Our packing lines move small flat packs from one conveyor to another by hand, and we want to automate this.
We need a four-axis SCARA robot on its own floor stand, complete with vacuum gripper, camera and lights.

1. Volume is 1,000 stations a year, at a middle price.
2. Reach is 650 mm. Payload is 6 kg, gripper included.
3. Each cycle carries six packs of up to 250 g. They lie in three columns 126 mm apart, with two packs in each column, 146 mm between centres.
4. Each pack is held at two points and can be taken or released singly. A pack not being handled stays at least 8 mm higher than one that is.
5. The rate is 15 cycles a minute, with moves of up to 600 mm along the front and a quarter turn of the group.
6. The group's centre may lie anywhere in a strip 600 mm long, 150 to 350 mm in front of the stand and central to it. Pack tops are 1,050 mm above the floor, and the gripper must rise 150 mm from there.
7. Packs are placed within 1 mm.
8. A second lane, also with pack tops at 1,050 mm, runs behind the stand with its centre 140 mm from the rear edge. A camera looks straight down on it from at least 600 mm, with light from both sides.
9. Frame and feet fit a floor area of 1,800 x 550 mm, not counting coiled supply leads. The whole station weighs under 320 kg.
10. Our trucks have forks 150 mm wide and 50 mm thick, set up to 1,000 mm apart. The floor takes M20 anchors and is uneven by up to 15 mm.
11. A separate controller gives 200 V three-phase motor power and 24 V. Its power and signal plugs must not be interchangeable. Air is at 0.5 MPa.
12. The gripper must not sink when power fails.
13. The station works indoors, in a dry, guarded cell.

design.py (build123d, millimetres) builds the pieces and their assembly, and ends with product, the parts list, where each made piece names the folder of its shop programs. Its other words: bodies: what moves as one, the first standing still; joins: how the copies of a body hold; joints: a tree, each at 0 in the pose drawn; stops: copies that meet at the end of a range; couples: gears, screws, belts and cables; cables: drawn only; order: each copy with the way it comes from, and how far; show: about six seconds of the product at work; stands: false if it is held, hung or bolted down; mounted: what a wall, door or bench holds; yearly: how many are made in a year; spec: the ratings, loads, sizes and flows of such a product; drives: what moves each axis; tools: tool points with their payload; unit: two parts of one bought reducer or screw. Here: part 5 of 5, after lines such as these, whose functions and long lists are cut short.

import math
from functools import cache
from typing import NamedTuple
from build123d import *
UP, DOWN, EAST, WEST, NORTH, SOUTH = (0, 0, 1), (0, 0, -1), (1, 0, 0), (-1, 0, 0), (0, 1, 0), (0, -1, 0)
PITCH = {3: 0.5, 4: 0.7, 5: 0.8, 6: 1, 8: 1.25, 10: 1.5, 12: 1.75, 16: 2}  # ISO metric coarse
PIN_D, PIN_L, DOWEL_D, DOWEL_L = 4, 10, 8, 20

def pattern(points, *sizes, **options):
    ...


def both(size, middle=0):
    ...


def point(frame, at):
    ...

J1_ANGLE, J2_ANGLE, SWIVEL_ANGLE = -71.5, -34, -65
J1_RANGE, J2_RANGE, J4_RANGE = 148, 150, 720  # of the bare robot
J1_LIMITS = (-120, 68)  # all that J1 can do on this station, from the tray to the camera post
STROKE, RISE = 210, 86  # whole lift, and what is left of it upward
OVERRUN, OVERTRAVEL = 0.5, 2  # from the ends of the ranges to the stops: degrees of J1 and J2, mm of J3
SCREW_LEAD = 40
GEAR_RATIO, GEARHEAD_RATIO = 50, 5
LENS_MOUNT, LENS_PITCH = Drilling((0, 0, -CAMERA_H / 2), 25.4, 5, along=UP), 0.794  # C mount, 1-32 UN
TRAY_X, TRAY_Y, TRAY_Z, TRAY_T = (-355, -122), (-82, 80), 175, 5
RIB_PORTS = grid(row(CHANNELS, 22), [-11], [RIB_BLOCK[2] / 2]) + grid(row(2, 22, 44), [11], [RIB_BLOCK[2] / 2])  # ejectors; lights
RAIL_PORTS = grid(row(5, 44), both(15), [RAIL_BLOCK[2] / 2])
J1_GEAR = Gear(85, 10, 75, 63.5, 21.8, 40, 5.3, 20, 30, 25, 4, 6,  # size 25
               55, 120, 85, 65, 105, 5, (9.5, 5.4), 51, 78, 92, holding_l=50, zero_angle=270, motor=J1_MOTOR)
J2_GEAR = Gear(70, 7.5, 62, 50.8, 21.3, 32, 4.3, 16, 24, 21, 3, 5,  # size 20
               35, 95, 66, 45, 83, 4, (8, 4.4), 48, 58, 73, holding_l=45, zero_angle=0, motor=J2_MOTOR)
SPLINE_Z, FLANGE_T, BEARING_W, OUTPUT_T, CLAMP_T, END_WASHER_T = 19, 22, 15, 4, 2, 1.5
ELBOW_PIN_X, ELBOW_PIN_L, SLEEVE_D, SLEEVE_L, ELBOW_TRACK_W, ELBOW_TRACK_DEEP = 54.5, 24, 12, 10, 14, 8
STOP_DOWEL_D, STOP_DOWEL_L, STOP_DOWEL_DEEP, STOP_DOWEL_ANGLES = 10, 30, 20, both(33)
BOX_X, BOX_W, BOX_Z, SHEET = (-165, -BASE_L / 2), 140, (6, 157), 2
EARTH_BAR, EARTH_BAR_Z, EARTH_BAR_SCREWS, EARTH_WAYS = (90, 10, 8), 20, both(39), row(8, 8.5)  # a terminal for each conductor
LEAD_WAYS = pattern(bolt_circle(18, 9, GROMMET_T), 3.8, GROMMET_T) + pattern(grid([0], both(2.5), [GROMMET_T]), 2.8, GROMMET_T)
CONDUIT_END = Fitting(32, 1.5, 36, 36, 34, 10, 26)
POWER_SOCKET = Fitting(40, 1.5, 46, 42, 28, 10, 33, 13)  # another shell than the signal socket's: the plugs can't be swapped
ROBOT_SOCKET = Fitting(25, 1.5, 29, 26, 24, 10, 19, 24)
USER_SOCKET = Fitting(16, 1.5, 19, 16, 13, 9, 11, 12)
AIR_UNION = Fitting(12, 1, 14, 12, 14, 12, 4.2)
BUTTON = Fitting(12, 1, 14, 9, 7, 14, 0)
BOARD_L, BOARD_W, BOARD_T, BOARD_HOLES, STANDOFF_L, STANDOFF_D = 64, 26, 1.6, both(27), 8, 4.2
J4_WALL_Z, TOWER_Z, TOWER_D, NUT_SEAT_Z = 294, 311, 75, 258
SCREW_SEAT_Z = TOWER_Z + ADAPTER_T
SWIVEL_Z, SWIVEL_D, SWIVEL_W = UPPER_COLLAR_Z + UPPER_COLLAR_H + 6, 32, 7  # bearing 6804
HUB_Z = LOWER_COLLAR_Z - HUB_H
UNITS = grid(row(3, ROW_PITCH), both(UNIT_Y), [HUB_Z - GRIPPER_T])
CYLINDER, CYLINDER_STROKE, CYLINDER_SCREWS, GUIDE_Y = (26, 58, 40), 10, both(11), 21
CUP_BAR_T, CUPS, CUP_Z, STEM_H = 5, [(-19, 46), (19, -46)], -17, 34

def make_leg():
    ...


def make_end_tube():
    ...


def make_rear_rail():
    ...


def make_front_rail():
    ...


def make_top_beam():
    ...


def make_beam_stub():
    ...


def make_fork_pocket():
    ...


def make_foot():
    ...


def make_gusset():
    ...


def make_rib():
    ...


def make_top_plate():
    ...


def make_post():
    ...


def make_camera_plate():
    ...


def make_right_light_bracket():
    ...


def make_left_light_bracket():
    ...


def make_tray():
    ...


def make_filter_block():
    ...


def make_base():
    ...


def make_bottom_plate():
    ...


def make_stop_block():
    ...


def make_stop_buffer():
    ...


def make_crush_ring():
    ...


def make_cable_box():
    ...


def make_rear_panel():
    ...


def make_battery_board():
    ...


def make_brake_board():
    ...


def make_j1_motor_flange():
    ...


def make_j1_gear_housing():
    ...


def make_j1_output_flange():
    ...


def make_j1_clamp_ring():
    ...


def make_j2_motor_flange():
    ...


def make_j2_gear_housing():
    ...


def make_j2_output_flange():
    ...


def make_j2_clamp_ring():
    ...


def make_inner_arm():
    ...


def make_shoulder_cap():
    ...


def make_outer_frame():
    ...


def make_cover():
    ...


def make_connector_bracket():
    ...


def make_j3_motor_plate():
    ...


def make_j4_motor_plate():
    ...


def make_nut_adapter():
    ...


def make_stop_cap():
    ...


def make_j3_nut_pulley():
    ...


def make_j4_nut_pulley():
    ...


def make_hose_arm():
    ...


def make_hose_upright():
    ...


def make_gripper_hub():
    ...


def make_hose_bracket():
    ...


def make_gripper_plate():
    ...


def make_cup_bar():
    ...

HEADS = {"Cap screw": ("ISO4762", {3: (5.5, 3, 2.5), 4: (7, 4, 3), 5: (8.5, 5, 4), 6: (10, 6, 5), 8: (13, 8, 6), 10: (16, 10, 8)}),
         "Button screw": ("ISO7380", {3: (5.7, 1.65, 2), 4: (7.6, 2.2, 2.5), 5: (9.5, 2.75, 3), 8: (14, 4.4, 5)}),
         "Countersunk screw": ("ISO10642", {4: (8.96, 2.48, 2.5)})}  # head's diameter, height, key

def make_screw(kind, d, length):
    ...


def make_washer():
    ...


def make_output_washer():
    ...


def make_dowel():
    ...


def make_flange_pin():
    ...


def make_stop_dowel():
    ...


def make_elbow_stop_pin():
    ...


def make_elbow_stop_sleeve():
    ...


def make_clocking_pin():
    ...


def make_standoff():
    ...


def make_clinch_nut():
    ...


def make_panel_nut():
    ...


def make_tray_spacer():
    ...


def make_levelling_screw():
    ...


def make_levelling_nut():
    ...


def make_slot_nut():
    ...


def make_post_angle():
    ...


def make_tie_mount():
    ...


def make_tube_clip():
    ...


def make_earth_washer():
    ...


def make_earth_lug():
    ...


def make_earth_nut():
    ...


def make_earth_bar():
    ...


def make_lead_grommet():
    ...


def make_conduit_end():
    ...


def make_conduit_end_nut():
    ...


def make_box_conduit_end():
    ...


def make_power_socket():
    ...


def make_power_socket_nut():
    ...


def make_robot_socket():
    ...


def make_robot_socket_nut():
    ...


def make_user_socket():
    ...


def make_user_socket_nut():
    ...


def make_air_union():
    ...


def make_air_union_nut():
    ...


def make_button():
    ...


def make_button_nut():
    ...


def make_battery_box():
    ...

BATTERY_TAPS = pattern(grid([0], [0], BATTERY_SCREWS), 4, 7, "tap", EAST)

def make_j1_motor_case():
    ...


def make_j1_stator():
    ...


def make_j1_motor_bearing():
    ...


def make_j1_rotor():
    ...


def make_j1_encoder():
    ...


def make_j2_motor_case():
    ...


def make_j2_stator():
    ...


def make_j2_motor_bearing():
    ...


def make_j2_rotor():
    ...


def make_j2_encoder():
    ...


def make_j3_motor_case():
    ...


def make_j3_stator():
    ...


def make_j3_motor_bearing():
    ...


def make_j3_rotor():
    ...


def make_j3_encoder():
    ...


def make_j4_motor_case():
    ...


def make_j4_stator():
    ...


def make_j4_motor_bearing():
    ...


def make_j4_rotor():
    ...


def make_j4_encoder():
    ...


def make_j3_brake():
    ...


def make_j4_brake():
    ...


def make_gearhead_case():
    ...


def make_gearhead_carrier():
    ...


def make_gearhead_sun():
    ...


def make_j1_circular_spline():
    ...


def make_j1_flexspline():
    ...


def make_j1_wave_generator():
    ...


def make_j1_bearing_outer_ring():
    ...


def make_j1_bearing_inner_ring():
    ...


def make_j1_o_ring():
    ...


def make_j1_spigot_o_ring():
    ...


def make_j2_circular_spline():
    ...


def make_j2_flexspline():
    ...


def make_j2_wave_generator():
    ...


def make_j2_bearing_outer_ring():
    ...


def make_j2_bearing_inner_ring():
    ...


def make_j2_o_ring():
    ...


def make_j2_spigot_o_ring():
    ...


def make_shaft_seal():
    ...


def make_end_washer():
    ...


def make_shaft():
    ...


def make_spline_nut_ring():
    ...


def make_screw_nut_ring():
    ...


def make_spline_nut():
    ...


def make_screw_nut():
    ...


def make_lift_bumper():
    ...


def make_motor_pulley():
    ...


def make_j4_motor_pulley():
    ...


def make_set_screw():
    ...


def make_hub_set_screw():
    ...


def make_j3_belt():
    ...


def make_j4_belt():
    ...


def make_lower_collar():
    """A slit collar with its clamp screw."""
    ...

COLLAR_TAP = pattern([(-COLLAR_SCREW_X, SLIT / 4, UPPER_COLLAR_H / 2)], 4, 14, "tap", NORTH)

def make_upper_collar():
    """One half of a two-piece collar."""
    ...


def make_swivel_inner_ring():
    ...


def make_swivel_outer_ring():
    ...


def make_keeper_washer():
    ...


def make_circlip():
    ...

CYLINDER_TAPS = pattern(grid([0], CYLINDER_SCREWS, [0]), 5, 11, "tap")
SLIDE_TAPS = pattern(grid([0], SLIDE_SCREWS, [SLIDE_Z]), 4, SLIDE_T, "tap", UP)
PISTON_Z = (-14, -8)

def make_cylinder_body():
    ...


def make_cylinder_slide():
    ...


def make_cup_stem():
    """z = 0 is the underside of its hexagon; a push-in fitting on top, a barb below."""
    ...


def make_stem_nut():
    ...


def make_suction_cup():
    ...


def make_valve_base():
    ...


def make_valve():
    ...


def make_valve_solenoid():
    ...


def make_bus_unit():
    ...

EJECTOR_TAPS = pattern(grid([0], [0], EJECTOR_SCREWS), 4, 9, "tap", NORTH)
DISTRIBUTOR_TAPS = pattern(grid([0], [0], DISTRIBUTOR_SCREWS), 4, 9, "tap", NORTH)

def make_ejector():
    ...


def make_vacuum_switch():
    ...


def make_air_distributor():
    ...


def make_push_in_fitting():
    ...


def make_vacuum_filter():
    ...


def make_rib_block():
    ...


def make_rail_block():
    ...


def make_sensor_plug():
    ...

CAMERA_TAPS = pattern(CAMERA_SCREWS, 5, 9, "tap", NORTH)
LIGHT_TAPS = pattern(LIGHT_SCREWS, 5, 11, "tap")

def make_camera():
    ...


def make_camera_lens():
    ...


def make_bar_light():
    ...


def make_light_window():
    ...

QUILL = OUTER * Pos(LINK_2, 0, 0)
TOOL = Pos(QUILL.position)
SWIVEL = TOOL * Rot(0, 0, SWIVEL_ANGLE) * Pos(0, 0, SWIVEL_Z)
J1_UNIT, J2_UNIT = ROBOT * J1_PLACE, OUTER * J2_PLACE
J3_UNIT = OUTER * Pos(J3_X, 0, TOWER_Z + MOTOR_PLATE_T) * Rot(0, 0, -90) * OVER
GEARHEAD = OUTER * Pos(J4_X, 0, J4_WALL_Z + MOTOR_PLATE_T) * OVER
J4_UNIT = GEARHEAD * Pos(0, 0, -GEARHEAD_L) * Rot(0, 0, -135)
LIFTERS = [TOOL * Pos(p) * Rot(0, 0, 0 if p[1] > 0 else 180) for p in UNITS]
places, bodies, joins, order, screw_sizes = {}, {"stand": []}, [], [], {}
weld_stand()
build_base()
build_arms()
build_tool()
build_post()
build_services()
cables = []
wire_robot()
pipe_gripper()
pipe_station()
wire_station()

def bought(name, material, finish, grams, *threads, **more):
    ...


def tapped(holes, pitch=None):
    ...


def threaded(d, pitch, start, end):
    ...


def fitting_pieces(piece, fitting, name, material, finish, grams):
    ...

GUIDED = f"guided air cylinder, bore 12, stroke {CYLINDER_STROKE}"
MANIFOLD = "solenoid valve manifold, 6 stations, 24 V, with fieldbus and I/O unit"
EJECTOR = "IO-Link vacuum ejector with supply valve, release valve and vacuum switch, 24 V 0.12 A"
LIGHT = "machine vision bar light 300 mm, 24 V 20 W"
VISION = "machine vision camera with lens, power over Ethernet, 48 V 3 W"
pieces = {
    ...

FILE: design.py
    "Upper collar": bought("two-piece clamping shaft collar 18 x 36 x 18, one half", "stainless steel", "bright steel", 47,
                           tapped(COLLAR_TAP)),
    "Swivel inner ring": {"bought": "BEARING 6804"},
    "Swivel outer ring": {"bought": "BEARING 6804"},
    "Keeper washer": bought("large or penny washer ISO7093 M3, 9 x 0.8, zinc steel", "mild steel", "zinc steel", 0.35),
    "Circlip": bought("external circlip DIN 471 20 x 1.2", "spring steel", "blackened steel", 1.3, flexible=True),
    **fitting_pieces("Conduit end", CONDUIT_END, "swivelling conduit fitting", "PA6", "black plastic", 30),
    "Box conduit end": bought("swivelling conduit fitting with low head, M32x1.5", "PA6", "black plastic", 13,
                              threaded(CONDUIT_END.thread, CONDUIT_END.pitch, 0, -CONDUIT_END.tail)),
    **fitting_pieces("Power socket", POWER_SOCKET, "keyed circular power panel socket, 12 pins and leading earth, 400 V 16 A", "zinc",
                     "black paint", 150),
    **fitting_pieces("Robot socket", ROBOT_SOCKET, f"keyed circular panel socket, {ROBOT_SOCKET.poles} poles", "zinc", "black paint", 60),
    **fitting_pieces("User socket", USER_SOCKET, f"keyed circular panel socket, {USER_SOCKET.poles} poles", "brass", "nickel", 18),
    **fitting_pieces("Air union", AIR_UNION, "push-in bulkhead union for 4 mm tube", "brass", "nickel", 14),
    **fitting_pieces("Button", BUTTON, "momentary push button 24 V 2 A", "brass", "nickel", 10),
    "Battery box": bought("panel battery case with lid and four AA cells, 6 V", "ABS", "black plastic", 125, tapped(BATTERY_TAPS)),
    "Standoff": {"bought": f"STANDOFF M3x{STANDOFF_L}"},
    "Clinch nut": {"bought": "CLINCH M5"},
    "Panel nut": {"bought": "CLINCH M4"},
    "Earth washer": bought("serrated lock washer DIN 6798 A 4.3", "spring steel", "zinc steel", 0.2),
    "Earth lug": bought("insulated ring lug 4.3 x 8 x 21 for 1.5 mm2", "copper, tinned", "tin", 0.6),
    "Earth bar": bought(f"earth terminal bar, {len(EARTH_WAYS)} screw terminals for 0.5 to 6 mm2", "brass", "brass", 53),
    "Earth nut": {"bought": "ISO4032 M4"},
    "Lead grommet": bought(f"slit multi-hole cable grommet {CONDUIT_END.bore}, {len(LEAD_WAYS)} ways, nbr", "rubber", "black rubber", 5),
    **{piece: bought(f"hardened dowel pin {d} m6 x {length}, steel, ISO 8734", "hardened steel, 60 HRC", "ground steel", grams)
       for piece, d, length, grams in (("Dowel", DOWEL_D, DOWEL_L, 7.9), ("Stop dowel", STOP_DOWEL_D, STOP_DOWEL_L, 18.5),
                                       ("Elbow stop pin", DOWEL_D, ELBOW_PIN_L, 9.4))},
    "Elbow stop sleeve": bought(f"urethane bumper sleeve {DOWEL_D} x {SLEEVE_D} x {SLEEVE_L}, 90 Shore A", "rubber", "black rubber", 0.8),
    "Clocking pin": {"bought": f"ISO2338 {PIN_D}x{PIN_L}"},
    "Flange pin": {"bought": f"ISO2338 {PIN_D}x{FLANGE_T + PIN_L}"},
    "Output washer": {"bought": "ISO7089 M5"},
    "Washer": {"bought": "ISO7089 M4"},
    "Cylinder body": bought(GUIDED, "aluminium", "aluminium", 150, tapped(CYLINDER_TAPS)),
    "Cylinder slide": bought(GUIDED, "steel", "bright steel", 90, tapped(SLIDE_TAPS)),
    "Cup stem": bought("suction cup holder M10x1 with push-in fitting", "aluminium", "black paint", 18, threaded(10, 1, 0, CUP_Z)),
    "Stem nut": {"bought": "ISO4035 M10x1"},
    "Suction cup": bought("bellows suction cup 20, long neck, nbr", "rubber", "black rubber", 5),
    "Valve base": bought(MANIFOLD, "aluminium", "light grey paint", 700),
    "Valve": bought(MANIFOLD, "PBT", "white plastic", 60),
    "Valve solenoid": bought(MANIFOLD, "PBT", "#5b8fc0 plastic", 30),
    "Bus unit": bought(MANIFOLD, "PBT", "#d4d6d6 plastic", 300),
    "Ejector": bought(EJECTOR, "PBT", "#d4d6d6 plastic", 110, tapped(EJECTOR_TAPS)),
    "Vacuum switch": bought(EJECTOR, "PBT", "#7d8aa0 plastic", 25),
    "Air distributor": bought("pneumatic distributor block, one inlet and six push-in outlets for 8 mm tube, 10 bar", "PBT",
                              "#d4d6d6 plastic", 60, tapped(DISTRIBUTOR_TAPS)),
    "Push-in fitting": bought("push-in pneumatic fitting M5, 4 mm tube, straight, 10 bar", "brass", "nickel", 7.6,
                              threaded(5, PITCH[5], 0, -4)),
    "Vacuum filter": bought("in-line vacuum filter M6 with push-in fitting", "PBT", "black plastic", 10, threaded(6, PITCH[6], 0, -6)),
    "Tray spacer": bought(f"aluminium spacer 5.3 x 12 x {TRAY_Z - BOX_Z[1]}", "aluminium", "aluminium", 4.4),
    "Rib block": bought("fieldbus IO-Link master, 8 M12 ports, 24 V, 2 A a port", "PBT", "black plastic", 280,
                        tapped(pattern(RIB_PORTS, 12, 8), 1)),
    "Rail block": bought("M12 fieldbus I/O block, 10 ports, 24 V", "PBT", "black plastic", 520, tapped(pattern(RAIL_PORTS, 12, 8), 1)),
    "Sensor plug": bought("M12 cable plug, A-coded", "brass", "nickel", 16, threaded(12, 1, 0, -7)),
    "Camera": bought(VISION, "aluminium", "dark grey paint", 95, tapped(CAMERA_TAPS), tapped([LENS_MOUNT], LENS_PITCH)),
    "Camera lens": bought(VISION, "aluminium and glass", "black paint", 60, threaded(LENS_MOUNT.d, LENS_PITCH, -22, -18)),
    "Bar light": bought(LIGHT, "aluminium", "#1c3fa8 paint", 450, tapped(LIGHT_TAPS)),
    "Light window": bought(LIGHT, "acrylic", "clear", 30),
    "Post angle": bought("die-cast gusset bracket for profile 80, slot 8", "aluminium", "grey steel", 250),
    "Slot nut": bought("T-slot nut for profile, slot 8, M8, steel", "mild steel", "zinc steel", 12.6,
                       tapped(pattern([(0, 0, 1.2)], 8, 7.6))),
    "Levelling screw": bought("levelling screw M12x62 with 44 mm disc", "steel", "zinc steel", 150, threaded(12, PITCH[12], 62, 0)),
    "Levelling nut": {"bought": "ISO4032 M12"},
    "Tie mount": bought("self-adhesive cable tie mount 20 x 20", "PA6", "black plastic", 2),
    "Tube clip": bought("self-adhesive cable tie mount 12 x 10", "PA6", "black plastic", 0.7),
    **{name: {"bought": f"{HEADS[kind][0]} M{d}x{length}", "finish": "blackened steel" if kind == "Cap screw" and d < 10 else "zinc steel"}
       for name, (kind, d, length) in screw_sizes.items()},
    "Button screw M4x10": {"bought": "ISO7380 M4x10", "finish": "blackened steel"},
}


def copies(name, piece=None):
    """Every copy of a piece at its place. A screw is made from its name."""
    piece = piece or make_screw(*screw_sizes[name])
    return [place * piece for place in places[name]]


def hinge(name, on, moves, frame, z, **more):
    return {"name": name, "type": "hinge", "on": on, "moves": moves, "at": point(frame, (0, 0, z)), "axis": UP, **more}


def pose(j1, j2, lift, roll):
    """Joint values for arm angles counted from the robot's zero."""
    return {"J1": j1 - J1_ANGLE, "J2": j2 - J2_ANGLE, "J3": lift, "J4": roll}


LIFTS = [f"lifter {k + 1}" for k in range(len(UNITS))]

if __name__ == "__main__":
    assembly = Compound(children=[
        *copies("Foot", make_foot()),  # Foot
        *copies("Leg", make_leg()),  # Leg
        *copies("End tube", make_end_tube()),  # End tube
        *copies("Front rail", make_front_rail()),  # Front rail
        *copies("Rear rail", make_rear_rail()),  # Rear rail
        *copies("Fork pocket", make_fork_pocket()),  # Fork pocket
        *copies("Top beam", make_top_beam()),  # Top beam
        *copies("Beam stub", make_beam_stub()),  # Beam stub
        *copies("Gusset", make_gusset()),  # Gusset
        *copies("Top plate", make_top_plate()),  # Top plate
        *copies("Rib", make_rib()),  # Rib
        *copies("Levelling screw", make_levelling_screw()),  # Levelling screw
        *copies("Levelling nut", make_levelling_nut()),  # Levelling nut
        *copies("Tie mount", make_tie_mount()),  # Tie mount
        *copies("Base", make_base()),  # Base
        *copies("Dowel", make_dowel()),  # Dowel
        *copies("Flange pin", make_flange_pin()),  # Flange pin
        *copies("Clocking pin", make_clocking_pin()),  # Clocking pin
        *copies("Bottom plate", make_bottom_plate()),  # Bottom plate
        *copies("Stop dowel", make_stop_dowel()),  # Stop dowel
        *copies("Stop block", make_stop_block()),  # Stop block
        *copies("J1 motor flange", make_j1_motor_flange()),  # J1 motor flange
        *copies("J1 O-ring", make_j1_o_ring()),  # J1 O-ring
        *copies("J1 motor case", make_j1_motor_case()),  # J1 motor case
        *copies("J1 stator", make_j1_stator()),  # J1 stator
        *copies("J1 encoder", make_j1_encoder()),  # J1 encoder
        *copies("J1 rotor", make_j1_rotor()),  # J1 rotor
        *copies("J1 motor bearing", make_j1_motor_bearing()),  # J1 motor bearing
        *copies("Shaft seal", make_shaft_seal()),  # Shaft seal
        *copies("J1 circular spline", make_j1_circular_spline()),  # J1 circular spline
        *copies("J1 wave generator", make_j1_wave_generator()),  # J1 wave generator
        *copies("End washer", make_end_washer()),  # End washer
        *copies("J1 gear housing", make_j1_gear_housing()),  # J1 gear housing
        *copies("J1 output flange", make_j1_output_flange()),  # J1 output flange
        *copies("J1 spigot O-ring", make_j1_spigot_o_ring()),  # J1 spigot O-ring
        *copies("J1 bearing inner ring", make_j1_bearing_inner_ring()),  # J1 bearing inner ring
        *copies("J1 bearing outer ring", make_j1_bearing_outer_ring()),  # J1 bearing outer ring
        *copies("J1 flexspline", make_j1_flexspline()),  # J1 flexspline
        *copies("J1 clamp ring", make_j1_clamp_ring()),  # J1 clamp ring
        *copies("Cable box", make_cable_box()),  # Cable box
        *copies("Clinch nut", make_clinch_nut()),  # Clinch nut
        *copies("Earth washer", make_earth_washer()),  # Earth washer
        *copies("Earth bar", make_earth_bar()),  # Earth bar
        *copies("Earth lug", make_earth_lug()),  # Earth lug
        *copies("Conduit end", make_conduit_end()),  # Conduit end
        *copies("Box conduit end", make_box_conduit_end()),  # Box conduit end
        *copies("Conduit end nut", make_conduit_end_nut()),  # Conduit end nut
        *copies("Lead grommet", make_lead_grommet()),  # Lead grommet
        *copies("Rear panel", make_rear_panel()),  # Rear panel
        *copies("Panel nut", make_panel_nut()),  # Panel nut
        *copies("Earth nut", make_earth_nut()),  # Earth nut
        *copies("Power socket", make_power_socket()),  # Power socket
        *copies("Power socket nut", make_power_socket_nut()),  # Power socket nut
        *copies("Robot socket", make_robot_socket()),  # Robot socket
        *copies("Robot socket nut", make_robot_socket_nut()),  # Robot socket nut
        *copies("User socket", make_user_socket()),  # User socket
        *copies("User socket nut", make_user_socket_nut()),  # User socket nut
        *copies("Air union", make_air_union()),  # Air union
        *copies("Air union nut", make_air_union_nut()),  # Air union nut
        *copies("Standoff", make_standoff()),  # Standoff
        *copies("Battery board", make_battery_board()),  # Battery board
        *copies("Battery box", make_battery_box()),  # Battery box
        *copies("Outer frame", make_outer_frame()),  # Outer frame
        *copies("Elbow stop pin", make_elbow_stop_pin()),  # Elbow stop pin
        *copies("Elbow stop sleeve", make_elbow_stop_sleeve()),  # Elbow stop sleeve
        *copies("Stop buffer", make_stop_buffer()),  # Stop buffer
        *copies("Crush ring", make_crush_ring()),  # Crush ring
        *copies("J2 motor flange", make_j2_motor_flange()),  # J2 motor flange
        *copies("J2 O-ring", make_j2_o_ring()),  # J2 O-ring
        *copies("J2 motor case", make_j2_motor_case()),  # J2 motor case
        *copies("J2 stator", make_j2_stator()),  # J2 stator
        *copies("J2 encoder", make_j2_encoder()),  # J2 encoder
        *copies("J2 rotor", make_j2_rotor()),  # J2 rotor
        *copies("J2 motor bearing", make_j2_motor_bearing()),  # J2 motor bearing
        *copies("J2 circular spline", make_j2_circular_spline()),  # J2 circular spline
        *copies("J2 wave generator", make_j2_wave_generator()),  # J2 wave generator
        *copies("J2 gear housing", make_j2_gear_housing()),  # J2 gear housing
        *copies("J2 output flange", make_j2_output_flange()),  # J2 output flange
        *copies("J2 spigot O-ring", make_j2_spigot_o_ring()),  # J2 spigot O-ring
        *copies("J2 bearing inner ring", make_j2_bearing_inner_ring()),  # J2 bearing inner ring
        *copies("J2 bearing outer ring", make_j2_bearing_outer_ring()),  # J2 bearing outer ring
        *copies("J2 flexspline", make_j2_flexspline()),  # J2 flexspline
        *copies("J2 clamp ring", make_j2_clamp_ring()),  # J2 clamp ring
        *copies("Inner arm", make_inner_arm()),  # Inner arm
        *copies("Shoulder cap", make_shoulder_cap()),  # Shoulder cap
        *copies("Spline nut ring", make_spline_nut_ring()),  # Spline nut ring
        *copies("Spline nut", make_spline_nut()),  # Spline nut
        *copies("J4 nut pulley", make_j4_nut_pulley()),  # J4 nut pulley
        *copies("Gearhead sun", make_gearhead_sun()),  # Gearhead sun
        *copies("Gearhead case", make_gearhead_case()),  # Gearhead case
        *copies("Gearhead carrier", make_gearhead_carrier()),  # Gearhead carrier
        *copies("Motor pulley", make_motor_pulley()),  # Motor pulley
        *copies("J4 motor pulley", make_j4_motor_pulley()),  # J4 motor pulley
        *copies("Set screw", make_set_screw()),  # Set screw
        *copies("J4 motor plate", make_j4_motor_plate()),  # J4 motor plate
        *copies("J4 motor case", make_j4_motor_case()),  # J4 motor case
        *copies("J4 stator", make_j4_stator()),  # J4 stator
        *copies("J4 encoder", make_j4_encoder()),  # J4 encoder
        *copies("J4 rotor", make_j4_rotor()),  # J4 rotor
        *copies("J4 motor bearing", make_j4_motor_bearing()),  # J4 motor bearing
        *copies("J4 brake", make_j4_brake()),  # J4 brake
        *copies("J4 belt", make_j4_belt()),  # J4 belt
        *copies("Washer", make_washer()),  # Washer
        *copies("Output washer", make_output_washer()),  # Output washer
        *copies("J3 motor case", make_j3_motor_case()),  # J3 motor case
        *copies("J3 stator", make_j3_stator()),  # J3 stator
        *copies("J3 encoder", make_j3_encoder()),  # J3 encoder
        *copies("J3 rotor", make_j3_rotor()),  # J3 rotor
        *copies("J3 motor bearing", make_j3_motor_bearing()),  # J3 motor bearing
        *copies("J3 brake", make_j3_brake()),  # J3 brake
        *copies("J3 motor plate", make_j3_motor_plate()),  # J3 motor plate
        *copies("Stop cap", make_stop_cap()),  # Stop cap
        *copies("Shaft", make_shaft()),  # Shaft
        *copies("Screw nut ring", make_screw_nut_ring()),  # Screw nut ring
        *copies("Screw nut", make_screw_nut()),  # Screw nut
        *copies("Nut adapter", make_nut_adapter()),  # Nut adapter
        *copies("Lift bumper", make_lift_bumper()),  # Lift bumper
        *copies("J3 nut pulley", make_j3_nut_pulley()),  # J3 nut pulley
        *copies("J3 belt", make_j3_belt()),  # J3 belt
        *copies("Connector bracket", make_connector_bracket()),  # Connector bracket
        *copies("Brake board", make_brake_board()),  # Brake board
        *copies("Button", make_button()),  # Button
        *copies("Button nut", make_button_nut()),  # Button nut
        *copies("Cover", make_cover()),  # Cover
        *copies("Upper collar", make_upper_collar()),  # Upper collar
        *copies("Lower collar", make_lower_collar()),  # Lower collar
        *copies("Hose arm", make_hose_arm()),  # Hose arm
        *copies("Swivel outer ring", make_swivel_outer_ring()),  # Swivel outer ring
        *copies("Swivel inner ring", make_swivel_inner_ring()),  # Swivel inner ring
        *copies("Keeper washer", make_keeper_washer()),  # Keeper washer
        *copies("Hose upright", make_hose_upright()),  # Hose upright
        *copies("Circlip", make_circlip()),  # Circlip
        *copies("Gripper plate", make_gripper_plate()),  # Gripper plate
        *copies("Gripper hub", make_gripper_hub()),  # Gripper hub
        *copies("Hub set screw", make_hub_set_screw()),  # Hub set screw
        *copies("Hose bracket", make_hose_bracket()),  # Hose bracket
        *copies("Tube clip", make_tube_clip()),  # Tube clip
        *copies("Cup stem", make_cup_stem()),  # Cup stem
        *copies("Cup bar", make_cup_bar()),  # Cup bar
        *copies("Stem nut", make_stem_nut()),  # Stem nut
        *copies("Suction cup", make_suction_cup()),  # Suction cup
        *copies("Cylinder body", make_cylinder_body()),  # Cylinder body
        *copies("Cylinder slide", make_cylinder_slide()),  # Cylinder slide
        *copies("Post", make_post()),  # Post
        *copies("Slot nut", make_slot_nut()),  # Slot nut
        *copies("Post angle", make_post_angle()),  # Post angle
        *copies("Left light bracket", make_left_light_bracket()),  # Left light bracket
        *copies("Bar light", make_bar_light()),  # Bar light
        *copies("Light window", make_light_window()),  # Light window
        *copies("Right light bracket", make_right_light_bracket()),  # Right light bracket
        *copies("Camera plate", make_camera_plate()),  # Camera plate
        *copies("Camera", make_camera()),  # Camera
        *copies("Camera lens", make_camera_lens()),  # Camera lens
        *copies("Tray", make_tray()),  # Tray
        *copies("Ejector", make_ejector()),  # Ejector
        *copies("Vacuum switch", make_vacuum_switch()),  # Vacuum switch
        *copies("Air distributor", make_air_distributor()),  # Air distributor
        *copies("Filter block", make_filter_block()),  # Filter block
        *copies("Push-in fitting", make_push_in_fitting()),  # Push-in fitting
        *copies("Vacuum filter", make_vacuum_filter()),  # Vacuum filter
        *copies("Tray spacer", make_tray_spacer()),  # Tray spacer
        *copies("Valve base", make_valve_base()),  # Valve base
        *copies("Valve", make_valve()),  # Valve
        *copies("Valve solenoid", make_valve_solenoid()),  # Valve solenoid
        *copies("Bus unit", make_bus_unit()),  # Bus unit
        *copies("Rib block", make_rib_block()),  # Rib block
        *copies("Sensor plug", make_sensor_plug()),  # Sensor plug
        *copies("Rail block", make_rail_block()),  # Rail block
        *copies("Button screw M3x8"),  # Button screw M3x8
        *copies("Button screw M4x6"),  # Button screw M4x6
        *copies("Button screw M4x8"),  # Button screw M4x8
        *copies("Button screw M4x10"),  # Button screw M4x10
        *copies("Button screw M4x12"),  # Button screw M4x12
        *copies("Button screw M5x12"),  # Button screw M5x12
        *copies("Button screw M5x30"),  # Button screw M5x30
        *copies("Button screw M8x16"),  # Button screw M8x16
        *copies("Button screw M8x18"),  # Button screw M8x18
        *copies("Cap screw M3x6"),  # Cap screw M3x6
        *copies("Cap screw M3x10"),  # Cap screw M3x10
        *copies("Cap screw M3x12"),  # Cap screw M3x12
        *copies("Cap screw M4x8"),  # Cap screw M4x8
        *copies("Cap screw M4x10"),  # Cap screw M4x10
        *copies("Cap screw M4x12"),  # Cap screw M4x12
        *copies("Cap screw M4x16"),  # Cap screw M4x16
        *copies("Cap screw M4x20"),  # Cap screw M4x20
        *copies("Cap screw M4x45"),  # Cap screw M4x45
        *copies("Cap screw M4x65"),  # Cap screw M4x65
        *copies("Cap screw M4x70"),  # Cap screw M4x70
        *copies("Cap screw M5x8"),  # Cap screw M5x8
        *copies("Cap screw M5x12"),  # Cap screw M5x12
        *copies("Cap screw M5x14"),  # Cap screw M5x14
        *copies("Cap screw M5x16"),  # Cap screw M5x16
        *copies("Cap screw M5x20"),  # Cap screw M5x20
        *copies("Cap screw M5x40"),  # Cap screw M5x40
        *copies("Cap screw M5x50"),  # Cap screw M5x50
        *copies("Cap screw M5x55"),  # Cap screw M5x55
        *copies("Cap screw M5x70"),  # Cap screw M5x70
        *copies("Cap screw M6x16"),  # Cap screw M6x16
        *copies("Cap screw M6x20"),  # Cap screw M6x20
        *copies("Cap screw M6x35"),  # Cap screw M6x35
        *copies("Cap screw M8x20"),  # Cap screw M8x20
        *copies("Cap screw M10x35"),  # Cap screw M10x35
        *copies("Countersunk screw M4x10"),  # Countersunk screw M4x10
    ])

product = {
    "name": "SCARA robot, 650 mm and 6 kg, on a stand with a vacuum gripper",
    "yearly": 1000,
    "pieces": pieces,
    "bodies": bodies,
    "joins": joins,
    "joints": [
        # J1's gear and buffer allow the bare robot's 148 degrees each way, but tray and post stand within the inner arm's reach:
        # the controller's two-channel position and speed monitor ends J1 just before each, and slows it on the way there.
        # J2, J3 and J4 have the robot's whole ranges; the stops of J2 and J3 lie just beyond them. The program keeps the gripper
        # clear of post, tray and base, and the hose in front of the shaft, so that the hose arm comes down clear of the cover's hump.
        hinge("J1", "stand", "inner arm", J1_UNIT, J1_GEAR.bearing_z + BEARING_W / 2, range=[limit - J1_ANGLE for limit in J1_LIMITS]),
        hinge("J2", "inner arm", "outer arm", J2_UNIT, J2_GEAR.bearing_z + BEARING_W / 2, range=both(J2_RANGE, -J2_ANGLE)),
        hinge("J4", "outer arm", "spline nut", QUILL, NUT_SEAT_Z, range=both(J4_RANGE)),
        {"name": "J3", "type": "slide", "on": "spline nut", "moves": "shaft", "at": point(QUILL, (0, 0, NUT_SEAT_Z)), "axis": UP,
         "range": (RISE - STROKE, RISE)},
        hinge("J1 rotor", "stand", "J1 rotor", J1_UNIT, 0),
        hinge("J2 rotor", "outer arm", "J2 rotor", J2_UNIT, 0),
        hinge("screw nut", "outer arm", "screw nut", QUILL, SCREW_SEAT_Z),
        hinge("J3 rotor", "outer arm", "J3 rotor", J3_UNIT, 0),
        hinge("J4 carrier", "outer arm", "J4 carrier", GEARHEAD, 0),
        hinge("J4 rotor", "outer arm", "J4 rotor", J4_UNIT, 0),
        hinge("hose swivel", "shaft", "hose arm", SWIVEL, SWIVEL_W / 2),  # the hose holds the arm back while the shaft turns
        *[{"name": name, "type": "slide", "on": "shaft", "moves": name, "at": point(unit, (0, 0, PISTON_Z[0])), "axis": DOWN,
           "range": (0, CYLINDER_STROKE)} for name, unit in zip(LIFTS, LIFTERS)],
    ],

    "stops": [
        {"joint": "J3", "at": RISE + OVERTRAVEL, "between": ["Lift bumper-2", "Spline nut-1"]},
        {"joint": "J3", "at": RISE - STROKE - OVERTRAVEL, "between": ["Upper collar-1", "Lift bumper-1"]},
        *[{"joint": name, "at": at, "between": [f"Cylinder slide-{k}", f"Cylinder body-{k}"]} for k, name in enumerate(LIFTS, 1)
          for at in (0, CYLINDER_STROKE)],
    ],
    "couples": [
        {"follows": "J1 rotor", "drive": "J1", "ratio": -GEAR_RATIO, "between": ["J1 wave generator-1", "J1 flexspline-1"], "unit": True},
        {"follows": "J2 rotor", "drive": "J2", "ratio": GEAR_RATIO, "between": ["J2 wave generator-1", "J2 flexspline-1"], "unit": True},
        # The screw nut also turns with J4, degree for degree, to keep the height
        {"follows": "screw nut", "drive": "J3", "ratio": -360 / SCREW_LEAD, "between": ["Screw nut-1", "Shaft-1"], "unit": True},
        {"follows": "J3 rotor", "drive": "screw nut", "between": ["Motor pulley-1", "J3 nut pulley-1"],
         "belt": "J3 belt-1"},  # 36 to 18 teeth
        {"follows": "J4 carrier", "drive": "J4", "between": ["J4 motor pulley-1", "J4 nut pulley-1"],
         "belt": "J4 belt-1"},  # 42 to 18 teeth
        {"follows": "J4 rotor", "drive": "J4 carrier", "ratio": GEARHEAD_RATIO, "between": ["Gearhead sun-1", "Gearhead carrier-1"],
         "unit": True},
    ],
    # J1 and J2 are rated by their reducers: the amplifiers' current limits keep to these peaks, and the controller slows a move
    # whose load would ask more; each speed is that of one axis alone. J3: 0.64 N m x 2 on a 40 mm lead at 90 %.
    # J4: 0.32 N m x 11.7 at 90 %. Both nuts are braked, or the shaft could screw itself down. Lifters: 5 bar on the rod side.
    "drives": [
        {"joint": "J1", "by": ["J1 stator-1", "J1 rotor-1"], "rated": 39, "peak": 98, "speed": 440},
        {"joint": "J2", "by": ["J2 stator-1", "J2 rotor-1"], "rated": 25, "peak": 56, "speed": 700},
        {"joint": "J3", "by": ["J3 stator-1", "J3 rotor-1"], "rated": 180, "peak": 540, "speed": 2000, "brake": True, "with": "J4"},
        {"joint": "J4", "by": ["J4 stator-1", "J4 rotor-1"], "rated": 3.3, "peak": 10, "speed": 2500, "brake": True},
        *[{"joint": name, "by": [f"Cylinder body-{k}", f"Cylinder slide-{k}"], "rated": 42, "peak": 56, "speed": 300}
          for k, name in enumerate(LIFTS, 1)],
    ],
    # The gripper counts toward the payload.
    "tools": [{"on": "Gripper hub-1", "at": point(TOOL, (0, 0, HUB_Z)), "payload_kg": 6}],
    # Supply rails. The controller, a box of its own, holds the mains breaker, a fuse for each rail, the four servo amplifiers
    # and the two-channel stop circuit, which cuts them, shorts the motors through braking resistors and drops the brakes.
    # The station works inside a guarded cell.
    #   Motor power, 200 V three-phase, by the power socket, which carries nothing else: J1 limited to 5.5 A, J2 to 3 A,
    #     J3 1.5 A (peak 5), J4 0.9 A (3); one amplifier and one four-core lead each.
    #   Protective earth, by the power socket and one 2.5 mm2 lead to the earth bar; from there a core to each motor, and 1.5 mm2
    #     each to base and cable box, to the rear panel and to the outer frame. A second screw on the frame bonds the connector bracket.
    #   Brakes, 24 V 0.55 A, from the controller's brake relay contact by the signal socket to the brake board, and on to the J3 and J4
    #     brakes; the release button closes the same board's bypass. The board clamps the coils at -43 V, so that they drop out fast.
    #   Encoders, 5 V 0.6 A and one serial pair each, by the signal socket;
    #     6 V from the cells, through the battery board's 100 mA fuse, keeps their counts.
    #   User signals, 24 V 1 A, and two air lines run from the rear panel to the connector bracket; they are spare at this station.
    #   Station, 24 V 4 A, fused in the cell: rail block, bus unit with its six valves, and by its trunk the rib block.
    #     That is an IO-Link master: six ports each carry one ejector's two valves and switch as data, and two switch the lights.
    #   Camera, 48 V 3 W and its pictures, by an Ethernet lead of its own from the controller.
    #   Air, 5 bar: one hose to the valves and on to both ends of each lifter, one to the distributor and on to the ejectors;
    #     each ejector draws on two cups through their filters.
    "cables": cables,
    "stands": False,
    "mounted": [f"Foot-{k + 1}" for k in range(len(places["Foot"]))],  # anchored to the floor
    "order": order,
    "show": [
        {"move": pose(-12, -90, 60, -45), "seconds": 1.1},
        {"move": {"J3": -120, **dict.fromkeys(LIFTS, CYLINDER_STROKE)}, "seconds": 0.8},
        {"move": {"J3": 70, **dict.fromkeys(LIFTS, 0)}, "seconds": 0.8},
        {"move": pose(-100, -12, 70, 50), "seconds": 1.3},
        {"move": {"J3": -110, **dict.fromkeys(LIFTS, CYLINDER_STROKE)}, "seconds": 0.8},
        {"move": {"J3": 40, **dict.fromkeys(LIFTS, 0)}, "seconds": 0.6},
        {"move": pose(J1_ANGLE, J2_ANGLE, 0, 0), "seconds": 0.9},
    ],
    # Mass: 30 kg for the robot; stand, gripper and services are estimated at 255 kg.
    "spec": {"grams": 285000, "volts": 200,
             "flows": [{"of": "air", "in": point(places["Cup stem"][0], (0, 0, CUP_Z - 36)),
                        "out": point(places["Cup stem"][0], (0, 0, STEM_H - 2)), "bore": 2.5}]},
}
